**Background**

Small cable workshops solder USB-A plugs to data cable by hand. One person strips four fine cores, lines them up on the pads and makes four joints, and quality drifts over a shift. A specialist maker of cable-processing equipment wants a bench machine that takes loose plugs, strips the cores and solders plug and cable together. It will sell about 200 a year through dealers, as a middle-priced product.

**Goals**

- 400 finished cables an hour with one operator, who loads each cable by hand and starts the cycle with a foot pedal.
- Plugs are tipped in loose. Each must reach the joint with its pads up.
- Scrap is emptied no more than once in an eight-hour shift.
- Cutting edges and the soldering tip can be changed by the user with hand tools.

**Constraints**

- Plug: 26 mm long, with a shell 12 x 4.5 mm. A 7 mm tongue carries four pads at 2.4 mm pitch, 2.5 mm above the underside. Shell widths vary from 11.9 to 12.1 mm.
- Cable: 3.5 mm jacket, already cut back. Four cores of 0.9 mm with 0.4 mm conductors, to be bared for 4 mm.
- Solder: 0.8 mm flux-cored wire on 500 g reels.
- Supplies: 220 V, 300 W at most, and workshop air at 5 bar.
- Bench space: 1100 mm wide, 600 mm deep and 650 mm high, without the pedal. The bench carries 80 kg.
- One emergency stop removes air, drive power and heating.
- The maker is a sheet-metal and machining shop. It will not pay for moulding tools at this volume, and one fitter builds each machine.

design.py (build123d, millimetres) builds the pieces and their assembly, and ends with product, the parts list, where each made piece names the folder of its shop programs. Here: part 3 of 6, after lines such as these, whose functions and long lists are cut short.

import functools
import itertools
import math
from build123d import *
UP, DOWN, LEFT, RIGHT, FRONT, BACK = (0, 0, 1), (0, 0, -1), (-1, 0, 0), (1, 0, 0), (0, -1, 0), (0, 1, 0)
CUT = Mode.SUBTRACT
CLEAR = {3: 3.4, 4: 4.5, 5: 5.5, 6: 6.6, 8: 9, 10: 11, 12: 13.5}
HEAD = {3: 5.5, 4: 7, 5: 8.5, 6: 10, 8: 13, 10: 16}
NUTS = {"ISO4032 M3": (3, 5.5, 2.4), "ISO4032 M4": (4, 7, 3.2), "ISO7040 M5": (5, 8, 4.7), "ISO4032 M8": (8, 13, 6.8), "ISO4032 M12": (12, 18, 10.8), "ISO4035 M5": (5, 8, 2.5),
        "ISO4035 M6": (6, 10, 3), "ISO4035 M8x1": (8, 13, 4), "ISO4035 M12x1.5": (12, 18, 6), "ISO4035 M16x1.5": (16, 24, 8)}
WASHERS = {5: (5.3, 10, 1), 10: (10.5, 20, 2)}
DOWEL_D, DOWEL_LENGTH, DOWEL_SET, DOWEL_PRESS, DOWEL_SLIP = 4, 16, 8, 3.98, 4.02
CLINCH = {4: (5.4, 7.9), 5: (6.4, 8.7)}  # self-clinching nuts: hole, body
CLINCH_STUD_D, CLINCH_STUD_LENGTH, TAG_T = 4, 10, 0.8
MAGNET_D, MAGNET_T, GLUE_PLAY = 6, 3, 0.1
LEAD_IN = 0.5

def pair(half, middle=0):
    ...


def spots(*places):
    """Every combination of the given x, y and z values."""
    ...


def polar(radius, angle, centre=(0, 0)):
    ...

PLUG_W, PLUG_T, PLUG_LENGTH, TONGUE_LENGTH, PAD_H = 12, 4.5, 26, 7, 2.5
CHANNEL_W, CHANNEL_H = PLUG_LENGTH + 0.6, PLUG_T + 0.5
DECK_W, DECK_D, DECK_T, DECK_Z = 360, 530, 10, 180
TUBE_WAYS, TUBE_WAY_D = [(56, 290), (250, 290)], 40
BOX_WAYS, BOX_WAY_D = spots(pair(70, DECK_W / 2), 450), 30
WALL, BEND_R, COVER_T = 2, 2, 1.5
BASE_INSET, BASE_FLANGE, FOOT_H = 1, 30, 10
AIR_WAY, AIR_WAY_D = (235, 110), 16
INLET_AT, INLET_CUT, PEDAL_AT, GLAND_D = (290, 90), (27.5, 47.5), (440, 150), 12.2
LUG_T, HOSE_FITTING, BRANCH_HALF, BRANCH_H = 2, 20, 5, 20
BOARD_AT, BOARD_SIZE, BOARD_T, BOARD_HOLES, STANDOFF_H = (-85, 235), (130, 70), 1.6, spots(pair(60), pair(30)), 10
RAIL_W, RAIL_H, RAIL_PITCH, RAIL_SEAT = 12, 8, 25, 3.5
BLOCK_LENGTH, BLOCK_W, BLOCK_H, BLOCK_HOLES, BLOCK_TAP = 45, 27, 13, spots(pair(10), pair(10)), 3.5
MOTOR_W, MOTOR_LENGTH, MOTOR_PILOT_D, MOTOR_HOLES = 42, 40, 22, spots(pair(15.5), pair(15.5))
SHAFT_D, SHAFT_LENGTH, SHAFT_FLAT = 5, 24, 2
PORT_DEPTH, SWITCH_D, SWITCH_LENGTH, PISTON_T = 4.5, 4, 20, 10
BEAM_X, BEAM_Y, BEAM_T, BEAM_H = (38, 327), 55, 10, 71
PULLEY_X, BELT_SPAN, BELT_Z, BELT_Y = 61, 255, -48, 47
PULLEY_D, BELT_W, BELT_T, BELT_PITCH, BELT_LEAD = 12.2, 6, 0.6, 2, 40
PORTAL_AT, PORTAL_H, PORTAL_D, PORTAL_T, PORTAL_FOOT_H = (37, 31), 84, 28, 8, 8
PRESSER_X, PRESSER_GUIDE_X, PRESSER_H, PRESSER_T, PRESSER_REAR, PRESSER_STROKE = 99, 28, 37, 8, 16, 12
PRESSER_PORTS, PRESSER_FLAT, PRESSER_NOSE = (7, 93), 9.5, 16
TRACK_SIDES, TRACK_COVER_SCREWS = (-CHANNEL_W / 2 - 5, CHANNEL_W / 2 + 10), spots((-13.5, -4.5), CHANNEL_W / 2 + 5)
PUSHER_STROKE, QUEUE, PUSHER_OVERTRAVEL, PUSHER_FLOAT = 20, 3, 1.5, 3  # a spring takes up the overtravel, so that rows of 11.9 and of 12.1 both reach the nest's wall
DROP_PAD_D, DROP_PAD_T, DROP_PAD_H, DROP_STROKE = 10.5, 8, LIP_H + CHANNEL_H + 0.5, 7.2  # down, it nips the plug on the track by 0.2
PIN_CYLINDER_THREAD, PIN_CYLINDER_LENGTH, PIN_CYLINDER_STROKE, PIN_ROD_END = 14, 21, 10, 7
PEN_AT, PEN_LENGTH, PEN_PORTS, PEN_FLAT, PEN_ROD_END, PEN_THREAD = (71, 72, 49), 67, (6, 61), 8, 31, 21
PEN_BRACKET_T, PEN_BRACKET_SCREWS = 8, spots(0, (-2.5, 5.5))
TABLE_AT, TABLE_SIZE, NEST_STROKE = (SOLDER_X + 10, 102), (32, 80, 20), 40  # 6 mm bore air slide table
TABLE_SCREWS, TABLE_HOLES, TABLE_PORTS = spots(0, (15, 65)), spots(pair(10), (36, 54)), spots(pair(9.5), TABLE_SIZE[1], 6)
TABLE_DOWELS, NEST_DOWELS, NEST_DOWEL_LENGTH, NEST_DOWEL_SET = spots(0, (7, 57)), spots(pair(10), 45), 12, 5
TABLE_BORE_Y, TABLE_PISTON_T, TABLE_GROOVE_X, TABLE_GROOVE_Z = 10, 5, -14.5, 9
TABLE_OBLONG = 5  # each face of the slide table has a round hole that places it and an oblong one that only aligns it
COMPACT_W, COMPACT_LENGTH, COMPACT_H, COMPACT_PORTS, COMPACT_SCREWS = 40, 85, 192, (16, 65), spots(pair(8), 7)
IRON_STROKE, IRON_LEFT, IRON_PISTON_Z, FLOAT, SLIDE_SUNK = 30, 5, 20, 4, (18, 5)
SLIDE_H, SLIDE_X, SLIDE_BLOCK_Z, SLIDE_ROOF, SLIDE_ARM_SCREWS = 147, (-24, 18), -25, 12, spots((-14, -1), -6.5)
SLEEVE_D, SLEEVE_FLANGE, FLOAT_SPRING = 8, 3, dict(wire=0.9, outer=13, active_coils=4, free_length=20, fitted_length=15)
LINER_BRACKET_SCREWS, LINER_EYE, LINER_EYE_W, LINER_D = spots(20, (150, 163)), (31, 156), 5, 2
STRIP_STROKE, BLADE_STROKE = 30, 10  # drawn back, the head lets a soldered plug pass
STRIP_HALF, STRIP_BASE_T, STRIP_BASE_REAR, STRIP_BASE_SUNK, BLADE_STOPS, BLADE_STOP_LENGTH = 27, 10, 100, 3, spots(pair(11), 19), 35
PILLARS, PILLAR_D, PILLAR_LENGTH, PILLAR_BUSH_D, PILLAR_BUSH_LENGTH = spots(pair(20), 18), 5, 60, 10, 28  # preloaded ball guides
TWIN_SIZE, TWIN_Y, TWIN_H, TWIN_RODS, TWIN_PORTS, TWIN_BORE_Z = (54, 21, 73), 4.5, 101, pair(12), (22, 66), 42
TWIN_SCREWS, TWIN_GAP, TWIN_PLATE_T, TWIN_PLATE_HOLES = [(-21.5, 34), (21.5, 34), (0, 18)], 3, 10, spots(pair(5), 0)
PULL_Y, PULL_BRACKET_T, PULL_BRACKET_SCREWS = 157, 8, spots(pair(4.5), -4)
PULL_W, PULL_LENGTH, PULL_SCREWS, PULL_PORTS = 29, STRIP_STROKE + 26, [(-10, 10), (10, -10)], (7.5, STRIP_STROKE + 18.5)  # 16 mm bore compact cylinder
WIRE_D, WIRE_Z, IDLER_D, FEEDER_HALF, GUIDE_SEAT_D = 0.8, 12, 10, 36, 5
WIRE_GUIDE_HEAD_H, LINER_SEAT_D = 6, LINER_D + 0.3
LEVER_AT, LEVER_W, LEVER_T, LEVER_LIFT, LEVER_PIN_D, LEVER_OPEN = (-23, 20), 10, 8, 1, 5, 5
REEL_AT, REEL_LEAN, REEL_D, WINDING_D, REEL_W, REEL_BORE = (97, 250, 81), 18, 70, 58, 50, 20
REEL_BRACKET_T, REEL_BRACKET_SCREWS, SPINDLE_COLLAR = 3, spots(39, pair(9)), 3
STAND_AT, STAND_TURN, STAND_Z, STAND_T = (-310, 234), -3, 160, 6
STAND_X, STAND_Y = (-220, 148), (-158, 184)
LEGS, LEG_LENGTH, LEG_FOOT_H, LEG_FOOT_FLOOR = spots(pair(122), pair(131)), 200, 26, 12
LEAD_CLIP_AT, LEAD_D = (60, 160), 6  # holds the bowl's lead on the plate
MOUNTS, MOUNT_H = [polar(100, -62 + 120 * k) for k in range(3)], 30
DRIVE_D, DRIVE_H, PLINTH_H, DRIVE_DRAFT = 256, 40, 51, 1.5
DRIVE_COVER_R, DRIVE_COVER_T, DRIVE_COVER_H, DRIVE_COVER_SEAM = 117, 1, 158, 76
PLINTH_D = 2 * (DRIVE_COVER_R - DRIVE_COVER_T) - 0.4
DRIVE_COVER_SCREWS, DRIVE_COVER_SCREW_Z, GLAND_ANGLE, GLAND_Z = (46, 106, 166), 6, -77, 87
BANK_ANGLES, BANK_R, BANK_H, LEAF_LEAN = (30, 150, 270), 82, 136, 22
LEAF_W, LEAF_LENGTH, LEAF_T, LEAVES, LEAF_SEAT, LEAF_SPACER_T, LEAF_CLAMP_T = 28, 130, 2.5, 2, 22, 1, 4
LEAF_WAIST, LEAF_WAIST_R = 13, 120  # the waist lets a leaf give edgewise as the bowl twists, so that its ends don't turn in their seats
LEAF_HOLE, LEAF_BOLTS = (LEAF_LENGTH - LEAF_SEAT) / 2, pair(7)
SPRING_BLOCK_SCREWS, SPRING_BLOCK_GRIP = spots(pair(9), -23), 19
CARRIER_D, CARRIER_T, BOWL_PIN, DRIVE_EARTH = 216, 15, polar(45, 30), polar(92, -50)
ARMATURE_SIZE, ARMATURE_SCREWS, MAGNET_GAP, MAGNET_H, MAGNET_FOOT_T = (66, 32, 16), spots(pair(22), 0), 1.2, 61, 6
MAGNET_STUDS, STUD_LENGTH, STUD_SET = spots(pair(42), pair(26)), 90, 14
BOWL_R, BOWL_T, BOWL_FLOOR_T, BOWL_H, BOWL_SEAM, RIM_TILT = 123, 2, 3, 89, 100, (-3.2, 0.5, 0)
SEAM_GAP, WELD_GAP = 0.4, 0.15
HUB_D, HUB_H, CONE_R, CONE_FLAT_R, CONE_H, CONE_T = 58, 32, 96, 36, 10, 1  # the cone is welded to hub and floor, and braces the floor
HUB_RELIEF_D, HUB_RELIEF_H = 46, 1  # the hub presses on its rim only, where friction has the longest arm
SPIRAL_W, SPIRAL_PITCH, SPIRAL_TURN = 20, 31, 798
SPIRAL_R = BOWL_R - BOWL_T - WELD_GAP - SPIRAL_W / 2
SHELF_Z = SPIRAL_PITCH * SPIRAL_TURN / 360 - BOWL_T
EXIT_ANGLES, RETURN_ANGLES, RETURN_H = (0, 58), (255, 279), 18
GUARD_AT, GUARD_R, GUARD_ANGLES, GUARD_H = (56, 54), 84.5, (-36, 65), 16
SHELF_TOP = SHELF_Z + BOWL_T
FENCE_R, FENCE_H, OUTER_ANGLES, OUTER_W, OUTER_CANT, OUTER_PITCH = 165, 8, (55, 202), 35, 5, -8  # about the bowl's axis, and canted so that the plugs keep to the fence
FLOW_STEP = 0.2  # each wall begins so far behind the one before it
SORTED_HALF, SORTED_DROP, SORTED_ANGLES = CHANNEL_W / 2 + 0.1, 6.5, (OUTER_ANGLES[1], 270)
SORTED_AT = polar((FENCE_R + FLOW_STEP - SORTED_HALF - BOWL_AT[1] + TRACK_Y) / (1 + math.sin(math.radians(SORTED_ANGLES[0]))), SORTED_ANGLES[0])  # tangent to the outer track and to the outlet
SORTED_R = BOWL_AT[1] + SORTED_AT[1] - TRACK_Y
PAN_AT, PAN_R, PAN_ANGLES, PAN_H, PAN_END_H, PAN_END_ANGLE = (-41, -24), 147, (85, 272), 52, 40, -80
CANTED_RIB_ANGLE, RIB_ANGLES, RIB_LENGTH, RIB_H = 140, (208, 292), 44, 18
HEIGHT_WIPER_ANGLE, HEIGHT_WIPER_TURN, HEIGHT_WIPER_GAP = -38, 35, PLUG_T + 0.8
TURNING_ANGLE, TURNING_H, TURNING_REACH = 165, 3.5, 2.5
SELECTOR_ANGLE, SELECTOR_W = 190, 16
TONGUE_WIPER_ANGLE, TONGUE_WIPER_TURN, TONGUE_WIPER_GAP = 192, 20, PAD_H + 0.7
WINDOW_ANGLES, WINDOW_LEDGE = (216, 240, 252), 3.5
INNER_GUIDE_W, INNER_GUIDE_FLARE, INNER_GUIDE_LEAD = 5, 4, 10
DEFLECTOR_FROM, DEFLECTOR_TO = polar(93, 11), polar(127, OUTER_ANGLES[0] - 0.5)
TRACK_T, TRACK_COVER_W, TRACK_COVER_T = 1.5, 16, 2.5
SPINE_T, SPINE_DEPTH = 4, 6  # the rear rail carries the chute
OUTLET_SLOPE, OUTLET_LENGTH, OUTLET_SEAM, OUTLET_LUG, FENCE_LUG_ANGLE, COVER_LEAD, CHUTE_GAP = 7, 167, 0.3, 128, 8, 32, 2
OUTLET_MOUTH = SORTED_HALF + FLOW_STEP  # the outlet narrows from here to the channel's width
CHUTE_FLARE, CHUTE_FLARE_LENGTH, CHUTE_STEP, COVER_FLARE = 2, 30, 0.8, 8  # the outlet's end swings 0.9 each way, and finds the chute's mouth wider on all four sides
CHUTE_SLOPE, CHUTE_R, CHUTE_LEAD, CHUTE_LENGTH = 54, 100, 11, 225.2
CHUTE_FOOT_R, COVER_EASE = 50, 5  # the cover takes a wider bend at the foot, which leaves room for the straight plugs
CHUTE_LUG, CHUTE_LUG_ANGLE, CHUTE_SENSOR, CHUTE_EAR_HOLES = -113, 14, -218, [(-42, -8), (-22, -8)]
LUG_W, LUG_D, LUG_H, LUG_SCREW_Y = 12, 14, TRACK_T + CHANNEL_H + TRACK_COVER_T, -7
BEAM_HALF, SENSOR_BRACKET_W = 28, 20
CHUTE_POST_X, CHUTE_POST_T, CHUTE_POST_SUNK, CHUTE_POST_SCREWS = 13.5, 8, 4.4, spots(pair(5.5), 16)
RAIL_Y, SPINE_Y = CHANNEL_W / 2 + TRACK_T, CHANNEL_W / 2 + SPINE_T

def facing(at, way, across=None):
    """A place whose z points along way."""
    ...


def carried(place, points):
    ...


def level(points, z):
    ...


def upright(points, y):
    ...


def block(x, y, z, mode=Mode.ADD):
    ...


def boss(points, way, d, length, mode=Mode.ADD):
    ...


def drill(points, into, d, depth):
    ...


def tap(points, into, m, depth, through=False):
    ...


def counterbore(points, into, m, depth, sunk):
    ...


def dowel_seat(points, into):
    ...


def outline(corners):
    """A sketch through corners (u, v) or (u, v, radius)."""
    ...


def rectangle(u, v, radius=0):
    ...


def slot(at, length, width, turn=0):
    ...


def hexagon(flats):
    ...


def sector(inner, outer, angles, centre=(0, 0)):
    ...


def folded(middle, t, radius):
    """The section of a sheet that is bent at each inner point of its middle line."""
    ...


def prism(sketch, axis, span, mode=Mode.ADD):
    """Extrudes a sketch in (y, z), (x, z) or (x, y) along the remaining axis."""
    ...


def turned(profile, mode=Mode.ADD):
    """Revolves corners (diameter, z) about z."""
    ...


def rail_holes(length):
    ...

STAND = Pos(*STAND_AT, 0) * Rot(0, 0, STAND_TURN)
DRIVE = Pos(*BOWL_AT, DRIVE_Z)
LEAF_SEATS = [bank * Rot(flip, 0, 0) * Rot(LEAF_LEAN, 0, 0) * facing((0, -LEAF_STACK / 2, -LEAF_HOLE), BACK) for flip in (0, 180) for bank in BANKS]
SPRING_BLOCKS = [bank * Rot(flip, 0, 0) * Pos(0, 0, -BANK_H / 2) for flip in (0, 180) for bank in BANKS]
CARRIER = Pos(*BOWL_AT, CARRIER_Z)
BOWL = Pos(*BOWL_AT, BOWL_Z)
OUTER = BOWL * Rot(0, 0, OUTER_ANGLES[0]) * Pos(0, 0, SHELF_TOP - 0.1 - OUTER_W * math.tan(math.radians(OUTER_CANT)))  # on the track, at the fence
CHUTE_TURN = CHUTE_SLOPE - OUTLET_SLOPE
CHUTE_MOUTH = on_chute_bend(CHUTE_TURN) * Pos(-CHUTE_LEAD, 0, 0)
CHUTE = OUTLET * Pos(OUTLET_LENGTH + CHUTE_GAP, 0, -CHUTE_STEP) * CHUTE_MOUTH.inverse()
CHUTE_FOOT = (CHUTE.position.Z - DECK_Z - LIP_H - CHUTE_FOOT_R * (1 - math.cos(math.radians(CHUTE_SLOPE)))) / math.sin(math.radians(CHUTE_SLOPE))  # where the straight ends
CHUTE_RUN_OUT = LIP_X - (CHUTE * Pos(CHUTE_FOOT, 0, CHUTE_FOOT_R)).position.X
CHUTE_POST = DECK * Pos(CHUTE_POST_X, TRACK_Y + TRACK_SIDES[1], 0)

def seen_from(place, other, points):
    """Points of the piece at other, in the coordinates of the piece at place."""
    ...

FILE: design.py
def make_wire_guide():
    head_d, head_h, seat, length, bore, seat_d = 8, WIRE_GUIDE_HEAD_H, 8, 21, WIRE_D + 0.4, GUIDE_SEAT_D + 0.03
    with BuildPart() as guide:
        turned([(bore, -length), (3.4, -length), (4.6, 4 - length), (4.6, -seat - 1), (seat_d, -seat), (seat_d, 0), (head_d, 0), (head_d, head_h), (bore, head_h)])
        drill([(0, 0, head_h)], DOWN, LINER_SEAT_D, 20)
        tap([(head_d / 2, 0, head_h / 2)], LEFT, 2, head_d / 2, through=True)
    return guide.part


def make_reel_bracket():
    t, width, leg_x, toe, nose = REEL_BRACKET_T, 34, 21, 48, 13
    middle = polar(t / 2, REEL_LEAN - 90, (0, REEL_AT[2]))
    knee = (leg_x, middle[1] + (leg_x - middle[0]) * math.tan(math.radians(REEL_LEAN)))
    with BuildPart() as bracket:
        prism(folded([(toe, t / 2), (leg_x, t / 2), knee, polar(-nose, REEL_LEAN, middle)], t, t), "y", pair(width / 2))
        drill(level(REEL_BRACKET_SCREWS, 0), UP, CLEAR[4], t)
        down = polar(1, REEL_LEAN - 90)
        drill([(0, 0, REEL_AT[2])], (down[0], 0, down[1]), CLEAR[6], t)
    return bracket.part


def make_reel_spindle():
    d, collar_d, top = REEL_BORE - 0.5, 26, SPINDLE_COLLAR + REEL_W + 3
    with BuildPart() as spindle:
        turned([(0, 0), (collar_d, 0), (collar_d, SPINDLE_COLLAR), (d, SPINDLE_COLLAR), (d, top - 2), (d - 4, top), (0, top)])
        tap([(0, 0, 0)], UP, 6, 12)
    return spindle.part


# Stand and bowl drive

def isolator_holes():
    return [p[:2] for p in seen_from(STAND, DRIVE, level(MOUNTS, 0))]


def make_stand_plate():
    with BuildPart() as plate:
        prism(rectangle(STAND_X, STAND_Y, 3), "z", (-STAND_T, 0))
        drill(level(LEGS, 0), DOWN, CLEAR[12], STAND_T)
        drill(level(isolator_holes(), 0), DOWN, CLEAR[8], STAND_T)
        tap(level([LEAD_CLIP_AT], 0), DOWN, 4, STAND_T, through=True)
    return plate.part


def drive_base_profile(stock=0):
    """Half section of the iron base, as (diameter, z); stock lies on its machined faces."""
    lean, rim_h, collar_d = 2 * math.tan(math.radians(DRIVE_DRAFT)), DRIVE_H - 2.5, PLINTH_D + 6
    collar = [(collar_d - (PLINTH_H + stock - rim_h) * lean, PLINTH_H + stock)] if stock else [(collar_d - (DRIVE_H - rim_h) * lean, DRIVE_H), (PLINTH_D, DRIVE_H), (PLINTH_D, PLINTH_H)]
    return [(0, -stock), (DRIVE_D + stock * lean, -stock), (DRIVE_D - rim_h * lean, rim_h, 5), (collar_d, rim_h, 2), *collar, (0, PLINTH_H + stock)]


def spring_block_screws(place, blocks):
    return [hole for at in blocks for hole in seen_from(place, at, level(SPRING_BLOCK_SCREWS, 0))]


def make_drive_base():
    with BuildPart() as base:
        turned(drive_base_profile())
        tap(level(MOUNTS, 0), UP, 8, 14)
        tap(level(MAGNET_STUDS, PLINTH_H), DOWN, 8, STUD_SET + 2)
        tap(spring_block_screws(DRIVE, SPRING_BLOCKS[:3]), DOWN, 6, 14)
        tap(level([DRIVE_EARTH], PLINTH_H), DOWN, 4, 8)
        for angle in DRIVE_COVER_SCREWS:
            tap([(*polar(DRIVE_COVER_R - DRIVE_COVER_T, angle), DRIVE_H + DRIVE_COVER_SCREW_Z)], (*polar(-1, angle), 0), 4, 9)
    return base.part


def make_spring_block():
    width, heel, lean = 34, -32, math.radians(LEAF_LEAN)
    seat = SPRING_BLOCKS[0].inverse() * LEAF_SEATS[0]
    _, y, z = seat.position
    top = z + LEAF_SEAT / 2 * math.cos(lean)
    with BuildPart() as seat_block:
        prism(outline([(heel, 0), (y + z * math.tan(lean), 0), (y - (top - z) * math.tan(lean), top), (heel, top)]), "x", pair(width / 2))
        tap(spots(LEAF_BOLTS, y, z), (0, -math.cos(lean), -math.sin(lean)), 6, 14)
        counterbore(level(SPRING_BLOCK_SCREWS, top), DOWN, 6, top, top - SPRING_BLOCK_GRIP)
    return seat_block.part


def make_leaf_spring():
    with BuildPart() as leaf:
        with BuildSketch() as plan:
            add(rectangle(pair(LEAF_W / 2), pair(LEAF_LENGTH / 2), 2))
            with Locations(*spots(pair(LEAF_WAIST / 2 + LEAF_WAIST_R), 0)):
                Circle(LEAF_WAIST_R, mode=CUT)
        extrude(plan.sketch, LEAF_T, dir=UP)
        drill(spots(LEAF_BOLTS, pair(LEAF_HOLE), 0), UP, CLEAR[6], LEAF_T)
    return leaf.part


def leaf_pad(t):
    with BuildPart() as pad:
        prism(rectangle(pair(LEAF_W / 2), pair(LEAF_SEAT / 2), 2), "z", (0, t))
        drill(spots(LEAF_BOLTS, 0, 0), UP, CLEAR[6], t)
    return pad.part


def make_leaf_spacer():
    return leaf_pad(LEAF_SPACER_T)


def make_leaf_clamp():
    return leaf_pad(LEAF_CLAMP_T)


def make_carrier():
    window_d, window_r = 48, 70
    with BuildPart() as carrier:
        boss([(0, 0, 0)], UP, CARRIER_D, CARRIER_T)
        drill(level([polar(window_r, angle + 60) for angle in BANK_ANGLES], 0), UP, window_d, CARRIER_T)
        tap([(0, 0, 0)], UP, 10, CARRIER_T, through=True)
        tap(spring_block_screws(CARRIER, SPRING_BLOCKS[3:]), UP, 6, CARRIER_T, through=True)
        counterbore(level(ARMATURE_SCREWS, CARRIER_T), DOWN, 6, CARRIER_T, 6.5)
        dowel_seat(level([BOWL_PIN], CARRIER_T), DOWN)
        tap(level([DRIVE_EARTH], 0), UP, 4, CARRIER_T, through=True)
    return carrier.part


def rolled_ring(radius, t, seam):
    gap = math.degrees(SEAM_GAP / radius) / 2
    return sector(radius - t, radius, (seam + gap, seam + 360 - gap))


def make_drive_cover():
    with BuildPart() as cover:
        prism(rolled_ring(DRIVE_COVER_R, DRIVE_COVER_T, DRIVE_COVER_SEAM), "z", (0, DRIVE_COVER_H))
        for angle, z, d in [(GLAND_ANGLE, GLAND_Z, GLAND_D), *((a, DRIVE_COVER_SCREW_Z, CLEAR[4]) for a in DRIVE_COVER_SCREWS)]:
            drill([(*polar(DRIVE_COVER_R + 1, angle), z)], (*polar(-1, angle), 0), d, 5)
    return cover.part

# Bowl

def make_bowl_floor():
    pan_end = [(0, 0), polar(PAN_R + 1, PAN_ANGLES[1] + 1, PAN_AT), polar(BOWL_R, PAN_END_ANGLE + 2)]
    start = EXIT_ANGLES[0] - SPIRAL_TURN % 360
    with BuildPart() as floor:
        with BuildSketch() as plan:
            Circle(BOWL_R + 1)
            add(sector(1, PAN_R + 1, (PAN_ANGLES[0] - 6, PAN_ANGLES[1] + 1), PAN_AT))
            add(outline([PAN_AT, *pan_end[1:], pan_end[0]]))
            Circle(CLEAR[10] / 2, mode=CUT)
            add(sector(*pair(SPIRAL_W / 2 + WELD_GAP, SPIRAL_R), (start - 0.2, start + 0.5 + 360 * BOWL_T / SPIRAL_PITCH)), mode=CUT)  # the spiral starts flush
        extrude(plan.sketch, BOWL_FLOOR_T)
        drill(level([BOWL_PIN], 0), UP, DOWEL_D + 0.4, BOWL_FLOOR_T)  # the lining takes up half of the play
    return floor.part


def make_bowl_wall():
    with BuildPart() as wall:
        prism(rolled_ring(BOWL_R, BOWL_T, BOWL_SEAM), "z", (0, BOWL_H + 12))
        split(bisect_by=Plane.XY.offset(BOWL_H).rotated(RIM_TILT), keep=Keep.BOTTOM)  # the rim falls toward the back
        prism(sector(1, 2 * BOWL_R, EXIT_ANGLES), "z", (SHELF_Z, BOWL_H + 12), CUT)
        prism(sector(1, 2 * BOWL_R, RETURN_ANGLES), "z", (0, RETURN_H), CUT)
    return wall.part


def cone_profile():
    """The face of the floor cone that lies on the mandrel, as (radius, z)."""
    return [(HUB_D / 2 + WELD_GAP, CONE_T), (CONE_FLAT_R, CONE_T), (CONE_R, CONE_H)]


def make_bowl_cone():
    inside = [(2 * r, z) for r, z in cone_profile()]
    with BuildPart() as cone:
        turned(inside + [(d, z - CONE_T) for d, z in inside[::-1]])
    return cone.part


def make_bowl_hub():
    with BuildPart() as hub:
        turned([(CLEAR[10], HUB_RELIEF_H), (HUB_RELIEF_D - 2 * HUB_RELIEF_H, HUB_RELIEF_H), (HUB_RELIEF_D, 0), (HUB_D, 0), (HUB_D, HUB_H / 2), (22, HUB_H), (CLEAR[10], HUB_H)])
    return hub.part


def wound_bar(width, height, radius, pitch, turn, cant=0):
    """Flat bar wound anticlockwise about z from the x axis; it falls if the pitch is negative, and its outer edge is canted down."""
    path = Helix(abs(pitch), abs(pitch) * turn / 360, radius, direction=UP if pitch > 0 else DOWN, lefthand=pitch < 0)
    path = Rot(0, 0, -math.degrees(math.atan2((path @ 0).Y, (path @ 0).X))) * path
    with BuildPart() as bar:
        with BuildSketch(Plane(path @ 0, x_dir=RIGHT, z_dir=path % 0)) as section:
            Rectangle(width, height, rotation=cant)
        sweep(section.sketch, path, is_frenet=True)
    return bar.part


SPIRAL = (SPIRAL_W, BOWL_T, SPIRAL_R, SPIRAL_PITCH, SPIRAL_TURN)
BUTT_ANGLE, FENCE_GAP = 0.04, 0.1
OUTER_TRACK = (OUTER_W, BOWL_T, FENCE_R - FENCE_GAP - OUTER_W / 2, OUTER_PITCH, SELECTOR_ANGLE - OUTER_ANGLES[0] - BUTT_ANGLE, OUTER_CANT)
SELECTOR_RAIL = (SELECTOR_W, BOWL_T, FENCE_R - FENCE_GAP - SELECTOR_W / 2, OUTER_PITCH, OUTER_ANGLES[1] - SELECTOR_ANGLE - BUTT_ANGLE, OUTER_CANT)
OUTER_FENCE = (BOWL_T, FENCE_H, FENCE_R + BOWL_T / 2, OUTER_PITCH, OUTER_ANGLES[1] - OUTER_ANGLES[0] - BUTT_ANGLE)


def wound_on(place, pitch, turn):
    """The place that lies so many degrees further along a helix."""
    return place * Rot(0, 0, turn) * Pos(0, 0, pitch * turn / 360)


def on_outer(angle, inward=0, z=0):
    """A place on the bowl's axis, z above the outer track's top at that angle and so far in from the fence."""
    return wound_on(OUTER, OUTER_PITCH, angle - OUTER_ANGLES[0]) * Pos(0, 0, z + inward * math.tan(math.radians(OUTER_CANT)))


FENCE = on_outer(OUTER_ANGLES[0], z=FENCE_H / 2 - BOWL_T)
TURNING_SCREW = on_outer(TURNING_ANGLE, z=TURNING_H) * facing((FENCE_R, 0, 0), RIGHT)


def make_bowl_spiral():
    return wound_bar(*SPIRAL)


def make_outer_track():
    return wound_bar(*OUTER_TRACK)


def make_selector_rail():
    return wound_bar(*SELECTOR_RAIL)


def make_sorted_track():
    inner, outer = pair(SORTED_HALF - WINDOW_LEDGE, SORTED_R)
    start, taper, end = WINDOW_ANGLES
    with BuildPart() as track:
        with BuildSketch() as plan:
            add(sector(SORTED_R - SORTED_HALF - INNER_GUIDE_W - INNER_GUIDE_FLARE, SORTED_R + SORTED_HALF - FENCE_GAP, SORTED_ANGLES))
            with Locations((-SORTED_AT[0], -SORTED_AT[1])):
                Circle(BOWL_R + WELD_GAP, mode=CUT)
            with BuildLine():  # the window
                rims = CenterArc((0, 0), inner, start, end - start), CenterArc((0, 0), outer, start, taper - start)
                Line(rims[0] @ 0, rims[1] @ 0)
                Line(rims[0] @ 1, rims[1] @ 1)
            make_face(mode=CUT)
        extrude(plan.sketch, BOWL_T, dir=DOWN)
    return track.part


def make_sorted_fence():
    with BuildPart() as fence:
        prism(sector(SORTED_R + SORTED_HALF, SORTED_R + SORTED_HALF + BOWL_T, SORTED_ANGLES), "z", (0, FENCE_H))
    return fence.part


def make_inner_guide():  # funnels the sorted plugs into the outlet
    face, (start, end) = SORTED_R - SORTED_HALF, SORTED_ANGLES
    with BuildPart() as guide:
        with BuildSketch() as plan:
            with BuildLine():
                rims = [CenterArc((0, 0), r, start + INNER_GUIDE_LEAD, end - start - INNER_GUIDE_LEAD) for r in (face, face - INNER_GUIDE_W)]
                Polyline(rims[0] @ 0, polar(face - INNER_GUIDE_FLARE, start), polar(face - INNER_GUIDE_FLARE - INNER_GUIDE_W, start), rims[1] @ 0)
                Line(rims[0] @ 1, rims[1] @ 1)
            make_face()
        extrude(plan.sketch, CHANNEL_H, dir=UP)
    return guide.part


def wiper(radius, turn, reach, ramp):
    """A wedge that lies against a round wall, centred on the x axis; it comes to its reach within the ramp's angle."""
    with BuildPart() as wedge:
        with BuildSketch() as plan:
            with BuildLine():
                rim = CenterArc((0, 0), radius, -turn / 2, turn)
                Polyline(rim @ 1, *(polar(radius - reach, angle - turn / 2) for angle in sorted({turn, ramp}, reverse=True)), polar(radius - 0.4, -turn / 2), rim @ 0)
            make_face()
        extrude(plan.sketch, BOWL_T, dir=UP)
    return wedge.part


def over_track(place, pitch, radius, cant=0):
    """The place, tilted to slope with the track at that radius."""
    return place * Pos(radius, 0, 0) * Rot(math.degrees(math.atan(pitch / (2 * math.pi * radius))), cant, 0) * Pos(-radius, 0, 0)


def make_height_wiper():
    return wiper(BOWL_R - BOWL_T - WELD_GAP, HEIGHT_WIPER_TURN, SPIRAL_W + 2, HEIGHT_WIPER_TURN)


def make_tongue_wiper():
    return wiper(FENCE_R - FLOW_STEP, TONGUE_WIPER_TURN, TONGUE_LENGTH - FLOW_STEP, TONGUE_WIPER_TURN / 2)


def strip_between(start, end, height):
    with BuildPart() as strip:
        block((0, math.dist(start, end)), pair(BOWL_T / 2), (0, height))
    return strip.part


def pointing(start, end):
    return Pos(*start) * Rot(0, 0, math.degrees(math.atan2(end[1] - start[1], end[0] - start[0])))


def make_exit_deflector():  # leads the plugs from the spiral out to the outer track
    return strip_between(DEFLECTOR_FROM, DEFLECTOR_TO, FENCE_H)


def make_outer_fence():
    hole = FENCE.inverse() * TURNING_SCREW
    with BuildPart() as fence:
        add(wound_bar(*OUTER_FENCE))
        tap(carried(hole, [(0, 0, -1)]), Plane(hole).z_dir, 3, BOWL_T + 2, through=True)
    return fence.part


def make_exit_shelf():
    with BuildPart() as shelf:
        with BuildSketch() as plan:
            with Locations(GUARD_AT):
                Circle(GUARD_R + 1)
            add(sector(SPIRAL_R - SPIRAL_W / 2, 2 * BOWL_R, (EXIT_ANGLES[0] + 0.15, OUTER_ANGLES[0] - BUTT_ANGLE)), mode=Mode.INTERSECT)
        extrude(plan.sketch, BOWL_T)
    return shelf.part


def make_exit_guard():
    with BuildPart() as guard:
        prism(sector(GUARD_R - BOWL_T, GUARD_R, GUARD_ANGLES), "z", (0, GUARD_H))
    return guard.part


def make_pan_wall():
    with BuildPart() as wall:
        prism(sector(PAN_R - BOWL_T, PAN_R, PAN_ANGLES), "z", (0, PAN_H))
        prism(sector(1, 2 * PAN_R, (PAN_ANGLES[1] - 4, PAN_ANGLES[1] + 1)), "z", (PAN_END_H, PAN_H), CUT)
    return wall.part


PAN_END_FROM, PAN_END_TO = polar(PAN_R - BOWL_T / 2, PAN_ANGLES[1] + 0.4, PAN_AT), polar(BOWL_R + 0.9, PAN_END_ANGLE)


def make_pan_end():
    return strip_between(PAN_END_FROM, PAN_END_TO, PAN_END_H)


def rib_plate(cant):
    fall = RIB_LENGTH * math.tan(math.radians(cant))
    with BuildPart() as rib:
        prism(outline([(0, 0), (0, -RIB_H), (RIB_LENGTH, -fall - 5, 2), (RIB_LENGTH, -fall)]), "y", pair(BOWL_T / 2))
    return rib.part


def make_track_rib():
    return rib_plate(0)


def make_canted_rib():
    return rib_plate(OUTER_CANT)


def rib_places():
    """One rib under the sorted track and one under the outlet."""
    far_x = polar(BOWL_R + RIB_LENGTH, RIB_ANGLES[1])[0] - SORTED_AT[0]
    depths = (BOWL_T, TRACK_T + far_x * math.tan(math.radians(OUTLET_SLOPE)) + WELD_GAP)
    return [BOWL * Rot(0, 0, angle) * Pos(BOWL_R + 0.05, 0, SHELF_TOP - SORTED_DROP - depth) for angle, depth in zip(RIB_ANGLES, depths)]


# Outlet track and chute

def make_outlet_floor():
    with BuildPart() as floor:
        prism(outline([(0, -OUTLET_MOUTH), (OUTLET_LENGTH, -CHANNEL_W / 2), (OUTLET_LENGTH, CHANNEL_W / 2), (0, OUTLET_MOUTH)]), "z", (-TRACK_T, 0))
    return floor.part


def make_outlet_rail():
    with BuildPart() as rail:
        block((0, OUTLET_LENGTH), (0, TRACK_T), (-TRACK_T, CHANNEL_H))
    return rail.part


def make_outlet_inner_rail():  # the bowl's twist drives the plugs against it, so it has a slippery coat
    return make_outlet_rail()


def make_outlet_cover():
    with BuildPart() as cover:
        prism(rectangle((-COVER_LEAD, OUTLET_LENGTH), pair(TRACK_COVER_W / 2), 2), "z", (0, TRACK_COVER_T))
    return cover.part


def make_track_lug():
    with BuildPart() as lug:
        block(pair(LUG_W / 2), (-LUG_D, 0), (0, LUG_H))
        tap([(0, LUG_SCREW_Y, 0)], UP, 4, LUG_H, through=True)
    return lug.part


def make_cover_tab():
    with BuildPart() as tab:
        prism(rectangle(pair(LUG_W / 2), (-LUG_D - 10, RAIL_Y), 2), "z", (0, TRACK_COVER_T))
        prism(slot((0, LUG_SCREW_Y - 4), 17, CLEAR[4], 90), "z", (0, TRACK_COVER_T), CUT)
    return tab.part


def chute_band(low, high, early=0, eased=0, end=None):
    """The side view of a strip that follows the chute, between two heights over its floor. Toward the mouth it may leave the bend so many degrees early;
    at the foot it may take a radius that is eased by so much, or end on the straight."""
    centre, turn, lead = (-CHUTE_LENGTH, -CHUTE_R), CHUTE_TURN - early, CHUTE_LEAD + CHUTE_R * math.radians(early)
    inlet = [polar(CHUTE_R + h, 90 + turn, centre) for h in (low, high)]
    longer, foot_r = eased * math.tan(math.radians(CHUTE_SLOPE / 2)), CHUTE_FOOT_R + eased
    foot = (CHUTE_FOOT - longer, foot_r)
    run_out = [polar(foot_r - h, 270 + CHUTE_SLOPE, foot) for h in (high, low)]
    with BuildSketch() as band:
        add(rectangle((-CHUTE_LENGTH, end or foot[0]), (low, high)))
        add(sector(CHUTE_R + low, CHUTE_R + high, (90, 90 + turn), centre))
        add(outline([*inlet, *(polar(-lead, turn, p) for p in inlet[::-1])]))
        if not end:
            add(sector(foot_r - high, foot_r - low, (270, 270 + CHUTE_SLOPE), foot))
            add(outline([*run_out, *(polar(CHUTE_RUN_OUT - longer, CHUTE_SLOPE, p) for p in run_out[::-1])]))
    return band.sketch


def flared(y):
    """A line along the chute, seen from above its mouth, that runs outward there."""
    return [(-CHUTE_FLARE_LENGTH, y + math.copysign(2 * CHUTE_FLARE, y)), (CHUTE_FLARE_LENGTH, y), (2 * CHUTE_LENGTH, y)]


def trim_to(plan):
    extrude(CHUTE_MOUTH * plan, 2 * CHUTE_LENGTH, both=True, mode=Mode.INTERSECT)


def make_chute_floor():
    with BuildPart() as floor:
        prism(chute_band(-TRACK_T, 0), "y", pair(CHANNEL_W))
        trim_to(outline(flared(-CHANNEL_W / 2) + flared(CHANNEL_W / 2)[::-1]))
        drill([(CHUTE_SENSOR, 0, 0)], DOWN, 4, TRACK_T)
    return floor.part


def make_chute_front_rail():
    with BuildPart() as rail:
        prism(chute_band(-TRACK_T, CHANNEL_H), "y", pair(CHANNEL_W))
        trim_to(folded(flared(-(CHANNEL_W + TRACK_T) / 2), TRACK_T, TRACK_T))
    return rail.part


def make_chute_rear_rail():
    (first, z), (last, _) = CHUTE_EAR_HOLES
    with BuildPart() as rail:
        prism(chute_band(-TRACK_T, CHANNEL_H), "y", (0, CHANNEL_W))
        prism(chute_band(-SPINE_DEPTH, 0, end=last), "y", (0, CHANNEL_W))
        prism(outline([(first - 30, 0), (first - 6, z - 6, 3), (last + 6, z - 6, 3), (last + 6, 0)]), "y", (0, CHANNEL_W))
        trim_to(folded(flared((CHANNEL_W + SPINE_T) / 2), SPINE_T, SPINE_T))
        drill(upright(CHUTE_EAR_HOLES, CHANNEL_W / 2), BACK, CLEAR[4], SPINE_T)
    return rail.part


def make_chute_cover():
    with BuildPart() as cover:
        prism(chute_band(CHANNEL_H, CHANNEL_H + TRACK_COVER_T, early=COVER_FLARE, eased=COVER_EASE), "y", pair(TRACK_COVER_W / 2))
        drill([(CHUTE_SENSOR, 0, CHANNEL_H)], UP, 4, TRACK_COVER_T)
    return cover.part


def make_sensor_bracket():
    web, flange, reach = SPINE_Y + TRACK_T / 2, BEAM_HALF + TRACK_T / 2, -9
    with BuildPart() as bracket:
        prism(folded([(reach, -flange), (web, -flange), (web, flange), (reach, flange)], TRACK_T, TRACK_T), "x", pair(SENSOR_BRACKET_W / 2))
        drill([(0, 0, -2 * BEAM_HALF)], UP, 6.2, 4 * BEAM_HALF)
    return bracket.part


def make_chute_post():  # screwed to the plug track, so that the chute's foot keeps its place over it
    half, foot, height, head_z, reach = 11, 5, 67, 36, SPINE_Y - TRACK_SIDES[1]
    with BuildPart() as post:
        prism(outline([(0, foot), (CHUTE_POST_T, foot), (CHUTE_POST_T, height), (reach, height), (reach, head_z), (0, head_z)]), "x", pair(half))
        counterbore(upright(CHUTE_POST_SCREWS, CHUTE_POST_T), FRONT, 4, CHUTE_POST_T, CHUTE_POST_SUNK)
        tap(seen_from(CHUTE_POST, CHUTE, upright(CHUTE_EAR_HOLES, SPINE_Y)), BACK, 4, CHUTE_POST_T - reach, through=True)
    return post.part


# Standard parts

@functools.cache
def make_screw(standard, m, length):
    with BuildPart() as screw:
        turned([(0, 0), (m, 0), (m, 0.12 * m - length), (0.76 * m, -length), (0, -length)])
        if standard == "ISO4762":
            turned([(0, 0), (HEAD[m], 0), (HEAD[m], 0.9 * m), (HEAD[m] - 0.2 * m, m), (0, m)])
            prism(hexagon(0.8 * m), "z", (0.45 * m, m), CUT)
        elif standard == "ISO7380":
            turned([(0, 0), (1.9 * m, 0), (1.9 * m, 0.1 * m), (1.5 * m, 0.38 * m), (0.8 * m, 0.55 * m), (0, 0.55 * m)])
            prism(hexagon(0.63 * m), "z", (0.2 * m, m), CUT)
        elif standard == "ISO7045":
            head = 8 if m == 4 else 5.6
            turned([(0, 0), (head, 0), (head, 0.34 * m), (0.85 * head, 0.6 * m), (0.6 * head, 0.78 * m), (0, 0.78 * m)])
            for across, along in ((0.12 * m, 0.5 * m), (0.5 * m, 0.12 * m)):
                block(pair(across), pair(along), (0.3 * m, m), CUT)
        elif standard == "ISO4017":
            prism(hexagon(1.75 * m), "z", (0, 0.7 * m))
        elif standard == "ISO4026":
            prism(hexagon(0.5 * m), "z", (-0.4 * m, 0), CUT)
    return screw.part


@functools.cache
def make_nut(standard):
    m, flats, height = NUTS[standard]
    with BuildPart() as nut:
        prism(hexagon(flats), "z", (0, height))
        turned([(m, 0), (flats, 0), (1.2 * flats, 0.06 * flats), (1.2 * flats, height - 0.06 * flats), (flats, height), (m, height)], Mode.INTERSECT)
        if standard.startswith("ISO7040"):  # the collar round the nylon insert
            turned([(m, height), (flats - 0.5, height), (0.8 * flats, height + 0.3 * m), (m, height + 0.3 * m)])
    return nut.part


def ring(bore, outside, height):
    with BuildPart() as part:
        turned([(bore, 0), (outside, 0), (outside, height), (bore, height)])
    return part.part


def make_washer(m):
    return ring(*WASHERS[m])


def make_dowel(length=DOWEL_LENGTH):
    with BuildPart() as dowel:
        turned([(0, 0), (3.2, 0), (DOWEL_D, 0.4), (DOWEL_D, length - 0.4), (3.2, length), (0, length)])
    return dowel.part


def make_disc_magnet():
    with BuildPart() as magnet:
        boss([(0, 0, 0)], UP, MAGNET_D, MAGNET_T)
        chamfer(magnet.edges().filter_by(GeomType.CIRCLE), 0.2)
    return magnet.part


def make_clinch_nut(m):
    shank_d, body_d = CLINCH[m]
    with BuildPart() as nut:
        turned([(m, -0.9), (shank_d, -0.9), (shank_d, 0), (body_d, 0), (body_d, 2), (m, 2)])
    return nut.part


def make_clinch_stud():
    with BuildPart() as stud:
        turned([(0, 0), (CLINCH_STUD_D, 0), (CLINCH_STUD_D, CLINCH_STUD_LENGTH - LEAD_IN), (CLINCH_STUD_D - 2 * LEAD_IN, CLINCH_STUD_LENGTH), (0, CLINCH_STUD_LENGTH)])
    return stud.part


def make_port_plug():
    with BuildPart() as plug:
        turned([(0, -12), (4.1, -12), (4.1, 2), (6, 2), (6, 12), (0, 12)])
    return plug.part


def make_branch_fitting():
    with BuildPart() as branch:
        turned([(0, -12), (4.1, -12), (4.1, 2), (0, 2)])
        prism(slot((0, 0), 2 * BRANCH_HALF + 9.6, 9.6), "z", (2, BRANCH_H))
        drill(spots(pair(BRANCH_HALF), 0, BRANCH_H), DOWN, 4.1, 12)
    return branch.part


def make_standoff():
    return ring(3, 4.2, STANDOFF_H)


def make_gland():
    with BuildPart() as gland:
        turned([(6.5, -8), (12, -8), (12, 5.5), (16.8, 5.5), (16.8, 16), (12, 22), (6.5, 22)])
        prism(hexagon(15), "z", (0, 3.5))
        drill([(0, 0, 0)], UP, 6.5, 4)
    return gland.part


def grommet(hole, bore, wall):
    with BuildPart() as part:
        turned([(bore, 1.5), (hole + 5, 1.5), (hole + 5, 0), (hole, 0), (hole, -wall), (hole + 2, -wall), (hole, -wall - 1.5), (bore, -wall - 1.5)])
    return part.part


def make_deck_grommet():
    return grommet(TUBE_WAY_D, TUBE_WAY_D - 4, DECK_T)


def make_box_grommet():
    return grommet(BOX_WAY_D, BOX_WAY_D - 3, DECK_T + WALL)


def make_air_grommet():
    return grommet(AIR_WAY_D, 9, WALL)


def make_liner_grommet():
    return grommet(LINER_EYE_W, LINER_D, WALL)


def make_lead_clip():
    t, offset = 0.8, 10
    with BuildPart() as clip:
        prism(slot((0, 2), 14, 10, 90), "z", (0, 2 * t))
        boss([(-5, offset, LEAD_D / 2 + t)], RIGHT, LEAD_D + 2 * t, 10)
        drill([(-5, offset, LEAD_D / 2 + t)], RIGHT, LEAD_D, 10)
        drill([(0, 0, 0)], UP, CLEAR[4], 2 * t)
    return clip.part


def make_base_foot():
    with BuildPart() as foot:
        turned([(0, -FOOT_H), (22, -FOOT_H, 1), (26, 0), (4, 0), (4, 6), (0, 6)])
    return foot.part


def make_leg_foot():
    with BuildPart() as foot:
        turned([(0, 0), (36, 0, 1.5), (26, LEG_FOOT_H, 2), (12, LEG_FOOT_H), (12, LEG_FOOT_FLOOR), (0, LEG_FOOT_FLOOR)])
    return foot.part


def make_isolator():
    with BuildPart() as mount:
        turned([(0, 12), (8, 12), (8, 0), (38, 0, 2), (28, MOUNT_H), (8, MOUNT_H), (8, MOUNT_H + 12), (0, MOUNT_H + 12)])
    return mount.part


# Bought units: guides and motors

def ball_rail(length):
    with BuildPart() as rail:
        block(pair(length / 2), pair(RAIL_W / 2), (0, RAIL_H))
        for side in (-1, 1):
            block(pair(length / 2), (side * (RAIL_W / 2 - 1), side * RAIL_W), (4.5, 6.5), CUT)
        drill(spots(rail_holes(length), 0, 0), UP, 3.5, RAIL_H)
        drill(spots(rail_holes(length), 0, RAIL_SEAT), UP, 6, RAIL_H)
    return rail.part


@functools.cache
def make_rail_block():
    play, wiper = 0.05, 6
    with BuildPart() as runner:
        block(pair(BLOCK_LENGTH / 2 - wiper), pair(BLOCK_W / 2), (3, BLOCK_H))
        block(pair(BLOCK_LENGTH / 2), pair(BLOCK_W / 2 - 0.5), (3, BLOCK_H - 0.5))
        block(pair(BLOCK_LENGTH), pair(RAIL_W / 2 + play), (0, RAIL_H + 0.3), CUT)
        for side in (-1, 1):
            block(pair(BLOCK_LENGTH / 2), (side * (RAIL_W / 2 - 1 + play), side * (RAIL_W / 2 + 1)), (4.5 + play, 6.5 - play))
        drill(level(BLOCK_HOLES, BLOCK_H), DOWN, 3, BLOCK_TAP)
    return runner.part


@functools.cache
def make_stepper():
    half = MOTOR_W / 2
    corners = lambda c: [p for sx, sy in ((1, 1), (-1, 1), (-1, -1), (1, -1)) for p in [(sx * half, sy * (half - c)), (sx * (half - c), sy * half)][::sx * sy]]
    with BuildPart() as motor:
        prism(outline(corners(6)), "z", (-MOTOR_LENGTH, 0))
        for span in ((-8, 0), (-MOTOR_LENGTH, 9 - MOTOR_LENGTH)):
            prism(outline(corners(4)), "z", span)
        block(pair(8), (-half - 5, -half), (1 - MOTOR_LENGTH, 8 - MOTOR_LENGTH))  # keyed socket
        boss([(0, 0, 0)], UP, MOTOR_PILOT_D, 2)
        drill(level(MOTOR_HOLES, 0), DOWN, 3, 5)
        drill([(0, 0, 2)], DOWN, SHAFT_D + 0.06, MOTOR_LENGTH)
        drill([(0, 0, -8)], DOWN, 22.4, 23)
    return motor.part


@functools.cache
def make_stepper_rotor():
    with BuildPart() as rotor:
        boss([(0, 0, 3 - MOTOR_LENGTH)], UP, SHAFT_D, MOTOR_LENGTH + SHAFT_LENGTH - 3)
        boss([(0, 0, -8.1)], DOWN, 22, 22.8)
        block((SHAFT_FLAT, SHAFT_D), pair(SHAFT_D), (5, SHAFT_LENGTH), CUT)
    return rotor.part


def make_drive_pulley():
    half = BELT_W / 2 + 0.5
    with BuildPart() as pulley:
        turned([(SHAFT_D, -half - 8), (16, -half - 8), (16, -half), (PULLEY_D, -half), (PULLEY_D, half), (16, half), (16, half + 1.5), (SHAFT_D, half + 1.5)])
        drill([(8, 0, -half - 4)], LEFT, 3, 8)
    return pulley.part


def make_idler_pulley():
    half = BELT_W / 2 + 0.5
    with BuildPart() as pulley:
        turned([(8.06, -half - 1), (18, -half - 1), (18, -half), (PULLEY_D, -half), (PULLEY_D, half), (18, half), (18, half + 1), (8.06, half + 1)])
    return pulley.part


def make_idler_hub():
    half, stand = BELT_W / 2 + 1.6, BEAM_Y - BELT_Y
    with BuildPart() as hub:
        turned([(5.1, -stand), (10, -stand), (10, -half), (8, -half), (8, half), (10, half), (10, half + 1), (5.1, half + 1)])
    return hub.part


def make_belt():
    with BuildPart() as belt:
        for width, mode in ((PULLEY_D + 2 * BELT_T, Mode.ADD), (PULLEY_D, CUT)):
            prism(slot((BELT_SPAN / 2, 0), BELT_SPAN + width, width), "z", pair(BELT_W / 2), mode)
    return belt.part


def make_pillar():
    with BuildPart() as pillar:
        boss([(0, 0, 0)], UP, PILLAR_D, PILLAR_LENGTH)
        chamfer(pillar.edges().filter_by(GeomType.CIRCLE), LEAD_IN)
    return pillar.part


def make_pillar_bush():
    return ring(PILLAR_D + 0.03, PILLAR_BUSH_D, PILLAR_BUSH_LENGTH)


def make_shoulder_screw():
    length = LEVER_LIFT + LEVER_T + 0.1
    with BuildPart() as screw:
        turned([(0, -5.5), (4, -5.5), (4, 0), (LEVER_PIN_D, 0), (LEVER_PIN_D, length), (9, length), (9, length + 4), (0, length + 4)])
        prism(hexagon(3), "z", (length + 1.5, length + 4), CUT)
    return screw.part


def make_reel():
    with BuildPart() as reel:
        turned([(REEL_BORE, 0), (REEL_D, 0), (REEL_D, 3), (WINDING_D, 3), (WINDING_D, REEL_W - 3), (REEL_D, REEL_W - 3), (REEL_D, REEL_W), (REEL_BORE, REEL_W)])
    return reel.part


def make_magnet():
    core, coil = ARMATURE_SIZE[:2], (46, 56, 40)
    with BuildPart() as magnet:
        prism(rectangle(pair(50), pair(34), 4), "z", (0, MAGNET_FOOT_T))
        block(pair(core[0] / 2), pair(core[1] / 2), (MAGNET_FOOT_T, MAGNET_H))
        prism(rectangle(pair(coil[0] / 2), pair(coil[1] / 2), 8), "z", (MAGNET_H - 3 - coil[2], MAGNET_H - 3))
        drill(level(MAGNET_STUDS, 0), UP, CLEAR[8], MAGNET_FOOT_T)
    return magnet.part


def make_armature():
    with BuildPart() as armature:
        block(pair(ARMATURE_SIZE[0] / 2), pair(ARMATURE_SIZE[1] / 2), (-ARMATURE_SIZE[2], 0))
        drill(level(ARMATURE_SCREWS, 0), DOWN, 6, 12)
    return armature.part


# Bought units: pneumatics

def make_presser_cylinder():
    tube_d, cap_d, length, rod_d = 17.4, 21, 100, 6
    with BuildPart() as body:
        turned([(rod_d + 0.1, -PRESSER_NOSE), (16, -PRESSER_NOSE), (16, 0), (cap_d, 0), (cap_d, 12), (tube_d, 13), (tube_d, length - 15), (cap_d, length - 14), (cap_d, length),
                (18, length), (18, length + 16), (16, length + 17), (rod_d + 0.1, length + 17)])
        for side in (-1, 1):
            block((side * PRESSER_FLAT, side * cap_d), pair(cap_d), (0, length), CUT)
        drill([(0, 0, 40)], UP, 16, 8 + PRESSER_STROKE)
        drill(spots(-PRESSER_FLAT, 0, PRESSER_PORTS), RIGHT, 5, PORT_DEPTH)
    return body.part


def make_presser_rod():
    end = PRESSER_H - PORTAL_H - PORTAL_T + 0.5
    with BuildPart() as rod:
        boss([(0, 0, end)], UP, 6, 190 - end)
        boss([(0, 0, 40)], UP, 15.9, 8)
        turned([(0, 128), (17, 128), (18, 128.5), (18, 167), (16, 169), (0, 169)])  # stroke sleeve
        prism(hexagon(10), "z", (169, 175))
    return rod.part


def make_pen_cylinder():
    with BuildPart() as body:
        turned([(5.1, -PEN_BRACKET_T), (10, -PEN_BRACKET_T), (10, 0), (19, 0), (19, 12), (17.6, 13), (17.6, PEN_LENGTH - 13), (19, PEN_LENGTH - 12), (19, PEN_LENGTH - 1), (17, PEN_LENGTH), (0, PEN_LENGTH), (0, 30), (5.1, 30)])
        block((PEN_FLAT, 20), pair(20), (0, 12), CUT)
        block((PEN_FLAT, 20), pair(20), (PEN_LENGTH - 12, PEN_LENGTH), CUT)
        drill([(0, 0, 18)], UP, 16, 8 + PUSHER_STROKE)
        drill(spots(PEN_FLAT, 0, PEN_PORTS), LEFT, 5, PORT_DEPTH)
    return body.part


def make_pen_rod():
    with BuildPart() as rod:
        boss([(0, 0, -PEN_ROD_END)], UP, 5, PEN_ROD_END + 24 + PUSHER_STROKE)
        boss([(0, 0, 18 + PUSHER_STROKE)], UP, 15.9, 8)
    return rod.part


def make_pin_cylinder():
    with BuildPart() as body:
        boss([(0, 0, 0)], UP, 10, PIN_CYLINDER_THREAD)
        prism(hexagon(12), "z", (PIN_CYLINDER_THREAD, PIN_CYLINDER_LENGTH))
        drill([(0, 0, 0)], UP, 3.1, 3)
        drill([(0, 0, 3)], UP, 6, PIN_CYLINDER_STROKE + 3)
        drill([(0, 0, PIN_CYLINDER_LENGTH)], DOWN, 5, PORT_DEPTH + 0.5)
    return body.part


def make_pin_rod():
    with BuildPart() as rod:
        boss([(0, 0, -PIN_ROD_END)], UP, 3, PIN_ROD_END + 3 + DROP_STROKE)
        boss([(0, 0, 3 + DROP_STROKE)], UP, 5.9, 3)
    return rod.part


def make_compact_cylinder():
    half, corner = COMPACT_W / 2, 4
    with BuildPart() as body:
        block(pair(half), pair(half), (0, COMPACT_LENGTH))
        chamfer(body.edges().filter_by(Axis.Z), corner)
        for x in pair(9):  # switch grooves
            for y in pair(half - 2.5):
                drill([(x, y, 14)], UP, SWITCH_D, COMPACT_LENGTH)
                block(pair(1.3, x), (y, math.copysign(half, y)), (14, COMPACT_LENGTH), CUT)
        drill([(0, 0, 0)], UP, 10.1, COMPACT_LENGTH)
        drill([(0, 0, IRON_PISTON_Z - IRON_LEFT)], UP, 25, PISTON_T + IRON_STROKE)
        counterbore(upright(COMPACT_SCREWS, -half), BACK, 4, COMPACT_W, 5)
        drill(spots(-half, 0, COMPACT_PORTS), RIGHT, 5, PORT_DEPTH)
    return body.part

def make_compact_rod():
    end, sleeve = SLIDE_H + FLOAT_SPRING["fitted_length"] + SLEEVE_FLANGE - COMPACT_H, COMPACT_LENGTH + IRON_LEFT
    with BuildPart() as rod:
        turned([(0, end), (10, end), (10, sleeve), (16, sleeve), (16, sleeve + 43), (14, sleeve + 45), (6, sleeve + 45), (6, sleeve + 68), (0, sleeve + 68)])
        boss([(0, 0, IRON_PISTON_Z)], UP, 24.9, PISTON_T)
        prism(hexagon(10), "z", (sleeve + 45, sleeve + 51))
        drill([(0, 0, end)], UP, 5, 12)
    return rod.part


def make_twin_cylinder():
    width, depth, length = TWIN_SIZE
    with BuildPart() as body:
        block(pair(width / 2), pair(depth / 2), (0, length))
        chamfer(body.edges().filter_by(Axis.Z), 1)
        block(pair(1.5), (-depth / 2, 1.5 - depth / 2), (0, length), CUT)
        drill([(0, depth / 2 - 2.5, 40)], UP, SWITCH_D, length)
        drill(spots(TWIN_RODS, 0, 0), UP, 8.1, 45)
        drill(spots(TWIN_RODS, 0, TWIN_BORE_Z), UP, 16, PISTON_T + BLADE_STROKE)
        drill(spots(TWIN_RODS, 0, length), DOWN, 17, 2)
        drill([(0, -depth / 2, 51)], BACK, 5, 5)
        counterbore(upright(TWIN_SCREWS, -depth / 2), BACK, 4, depth, 4.5)
        drill(spots(width / 2, 0, TWIN_PORTS), LEFT, 5, PORT_DEPTH)
    return body.part


def make_twin_rods():
    with BuildPart() as rods:
        block(pair(TWIN_SIZE[0] / 2 - 0.5), pair(TWIN_SIZE[1] / 2 - 0.5), (-TWIN_GAP - TWIN_PLATE_T, -TWIN_GAP))
        boss(spots(TWIN_RODS, 0, -TWIN_GAP), UP, 8, 60)
        boss(spots(TWIN_RODS, 0, TWIN_BORE_Z + BLADE_STROKE), UP, 15.9, PISTON_T)
        drill(level(TWIN_PLATE_HOLES, -TWIN_GAP), DOWN, 4, TWIN_PLATE_T)
    return rods.part


def make_pull_cylinder():
    half = PULL_W / 2
    with BuildPart() as body:
        block(pair(half), (0, PULL_LENGTH), pair(half))
        chamfer(body.edges().filter_by(Axis.Y), 1)
        drill([(0, 0, 0)], BACK, 6.1, 10)
        drill([(0, 8, 0)], BACK, 16, 8 + STRIP_STROKE)
        drill([(0, 0, half - 2.5)], BACK, SWITCH_D, PULL_LENGTH)
        counterbore(upright(PULL_SCREWS, PULL_LENGTH), FRONT, 3, PULL_LENGTH, 3.5)
        drill(spots(half, PULL_PORTS, 0), LEFT, 5, PORT_DEPTH)
    return body.part


def make_pull_rod():
    face = STRIP_BASE_REAR - PULL_Y
    with BuildPart() as rod:
        boss([(0, face - 7, 0)], BACK, 5, 15)
        boss([(0, face + 6, 0)], BACK, 6, 8 - face)
        boss([(0, 8, 0)], BACK, 15.9, 8)
    return rod.part


def make_table_body():
    width, length, _ = TABLE_SIZE
    dowel_depth = DOWEL_LENGTH - DECK_T + 0.5
    with BuildPart() as body:
        block(pair(width / 2), (0, length), (0, 12))
        prism(outline([(-4, 12), (4, 12), (5, 16), (-5, 16)]), "y", (0, length))
        drill([(x, 0, z) for x, _, z in TABLE_PORTS], BACK, 3.1, 12)
        drill([(x, TABLE_BORE_Y, z) for x, _, z in TABLE_PORTS], BACK, 6, TABLE_PISTON_T + NEST_STROKE)
        drill([(TABLE_GROOVE_X, 0, TABLE_GROOVE_Z)], BACK, SWITCH_D, length)  # switch groove
        drill(TABLE_PORTS, FRONT, 5, PORT_DEPTH)
        drill(level(TABLE_SCREWS, 0), UP, 4, 8)
        drill(level(TABLE_DOWELS[:1], 0), UP, DOWEL_SLIP, dowel_depth)
        prism(slot(TABLE_DOWELS[1], TABLE_OBLONG, DOWEL_SLIP, 90), "z", (0, dowel_depth), CUT)
    return body.part


def make_table_slide():
    width, length, height = TABLE_SIZE
    dowel_depth = NEST_DOWEL_SET + 0.5
    with BuildPart() as table:
        block(pair(width / 2), (-6, length), (12.05, height))
        prism(outline([(-4.05, 12), (4.05, 12), (5.06, 16.05), (-5.06, 16.05)]), "y", (0, length), CUT)
        block(pair(width / 2), (-6, 0), (1, height))
        boss([(x, 0, z) for x, _, z in TABLE_PORTS], BACK, 3, 12 + NEST_STROKE)
        boss([(x, TABLE_BORE_Y + NEST_STROKE, z) for x, _, z in TABLE_PORTS], BACK, 5.9, TABLE_PISTON_T)
        drill(level(TABLE_HOLES, height), DOWN, 3, 7)
        drill(level(NEST_DOWELS[:1], height), DOWN, DOWEL_SLIP, dowel_depth)
        prism(slot(NEST_DOWELS[1], TABLE_OBLONG, DOWEL_SLIP), "z", (height - dowel_depth, height), CUT)
    return table.part
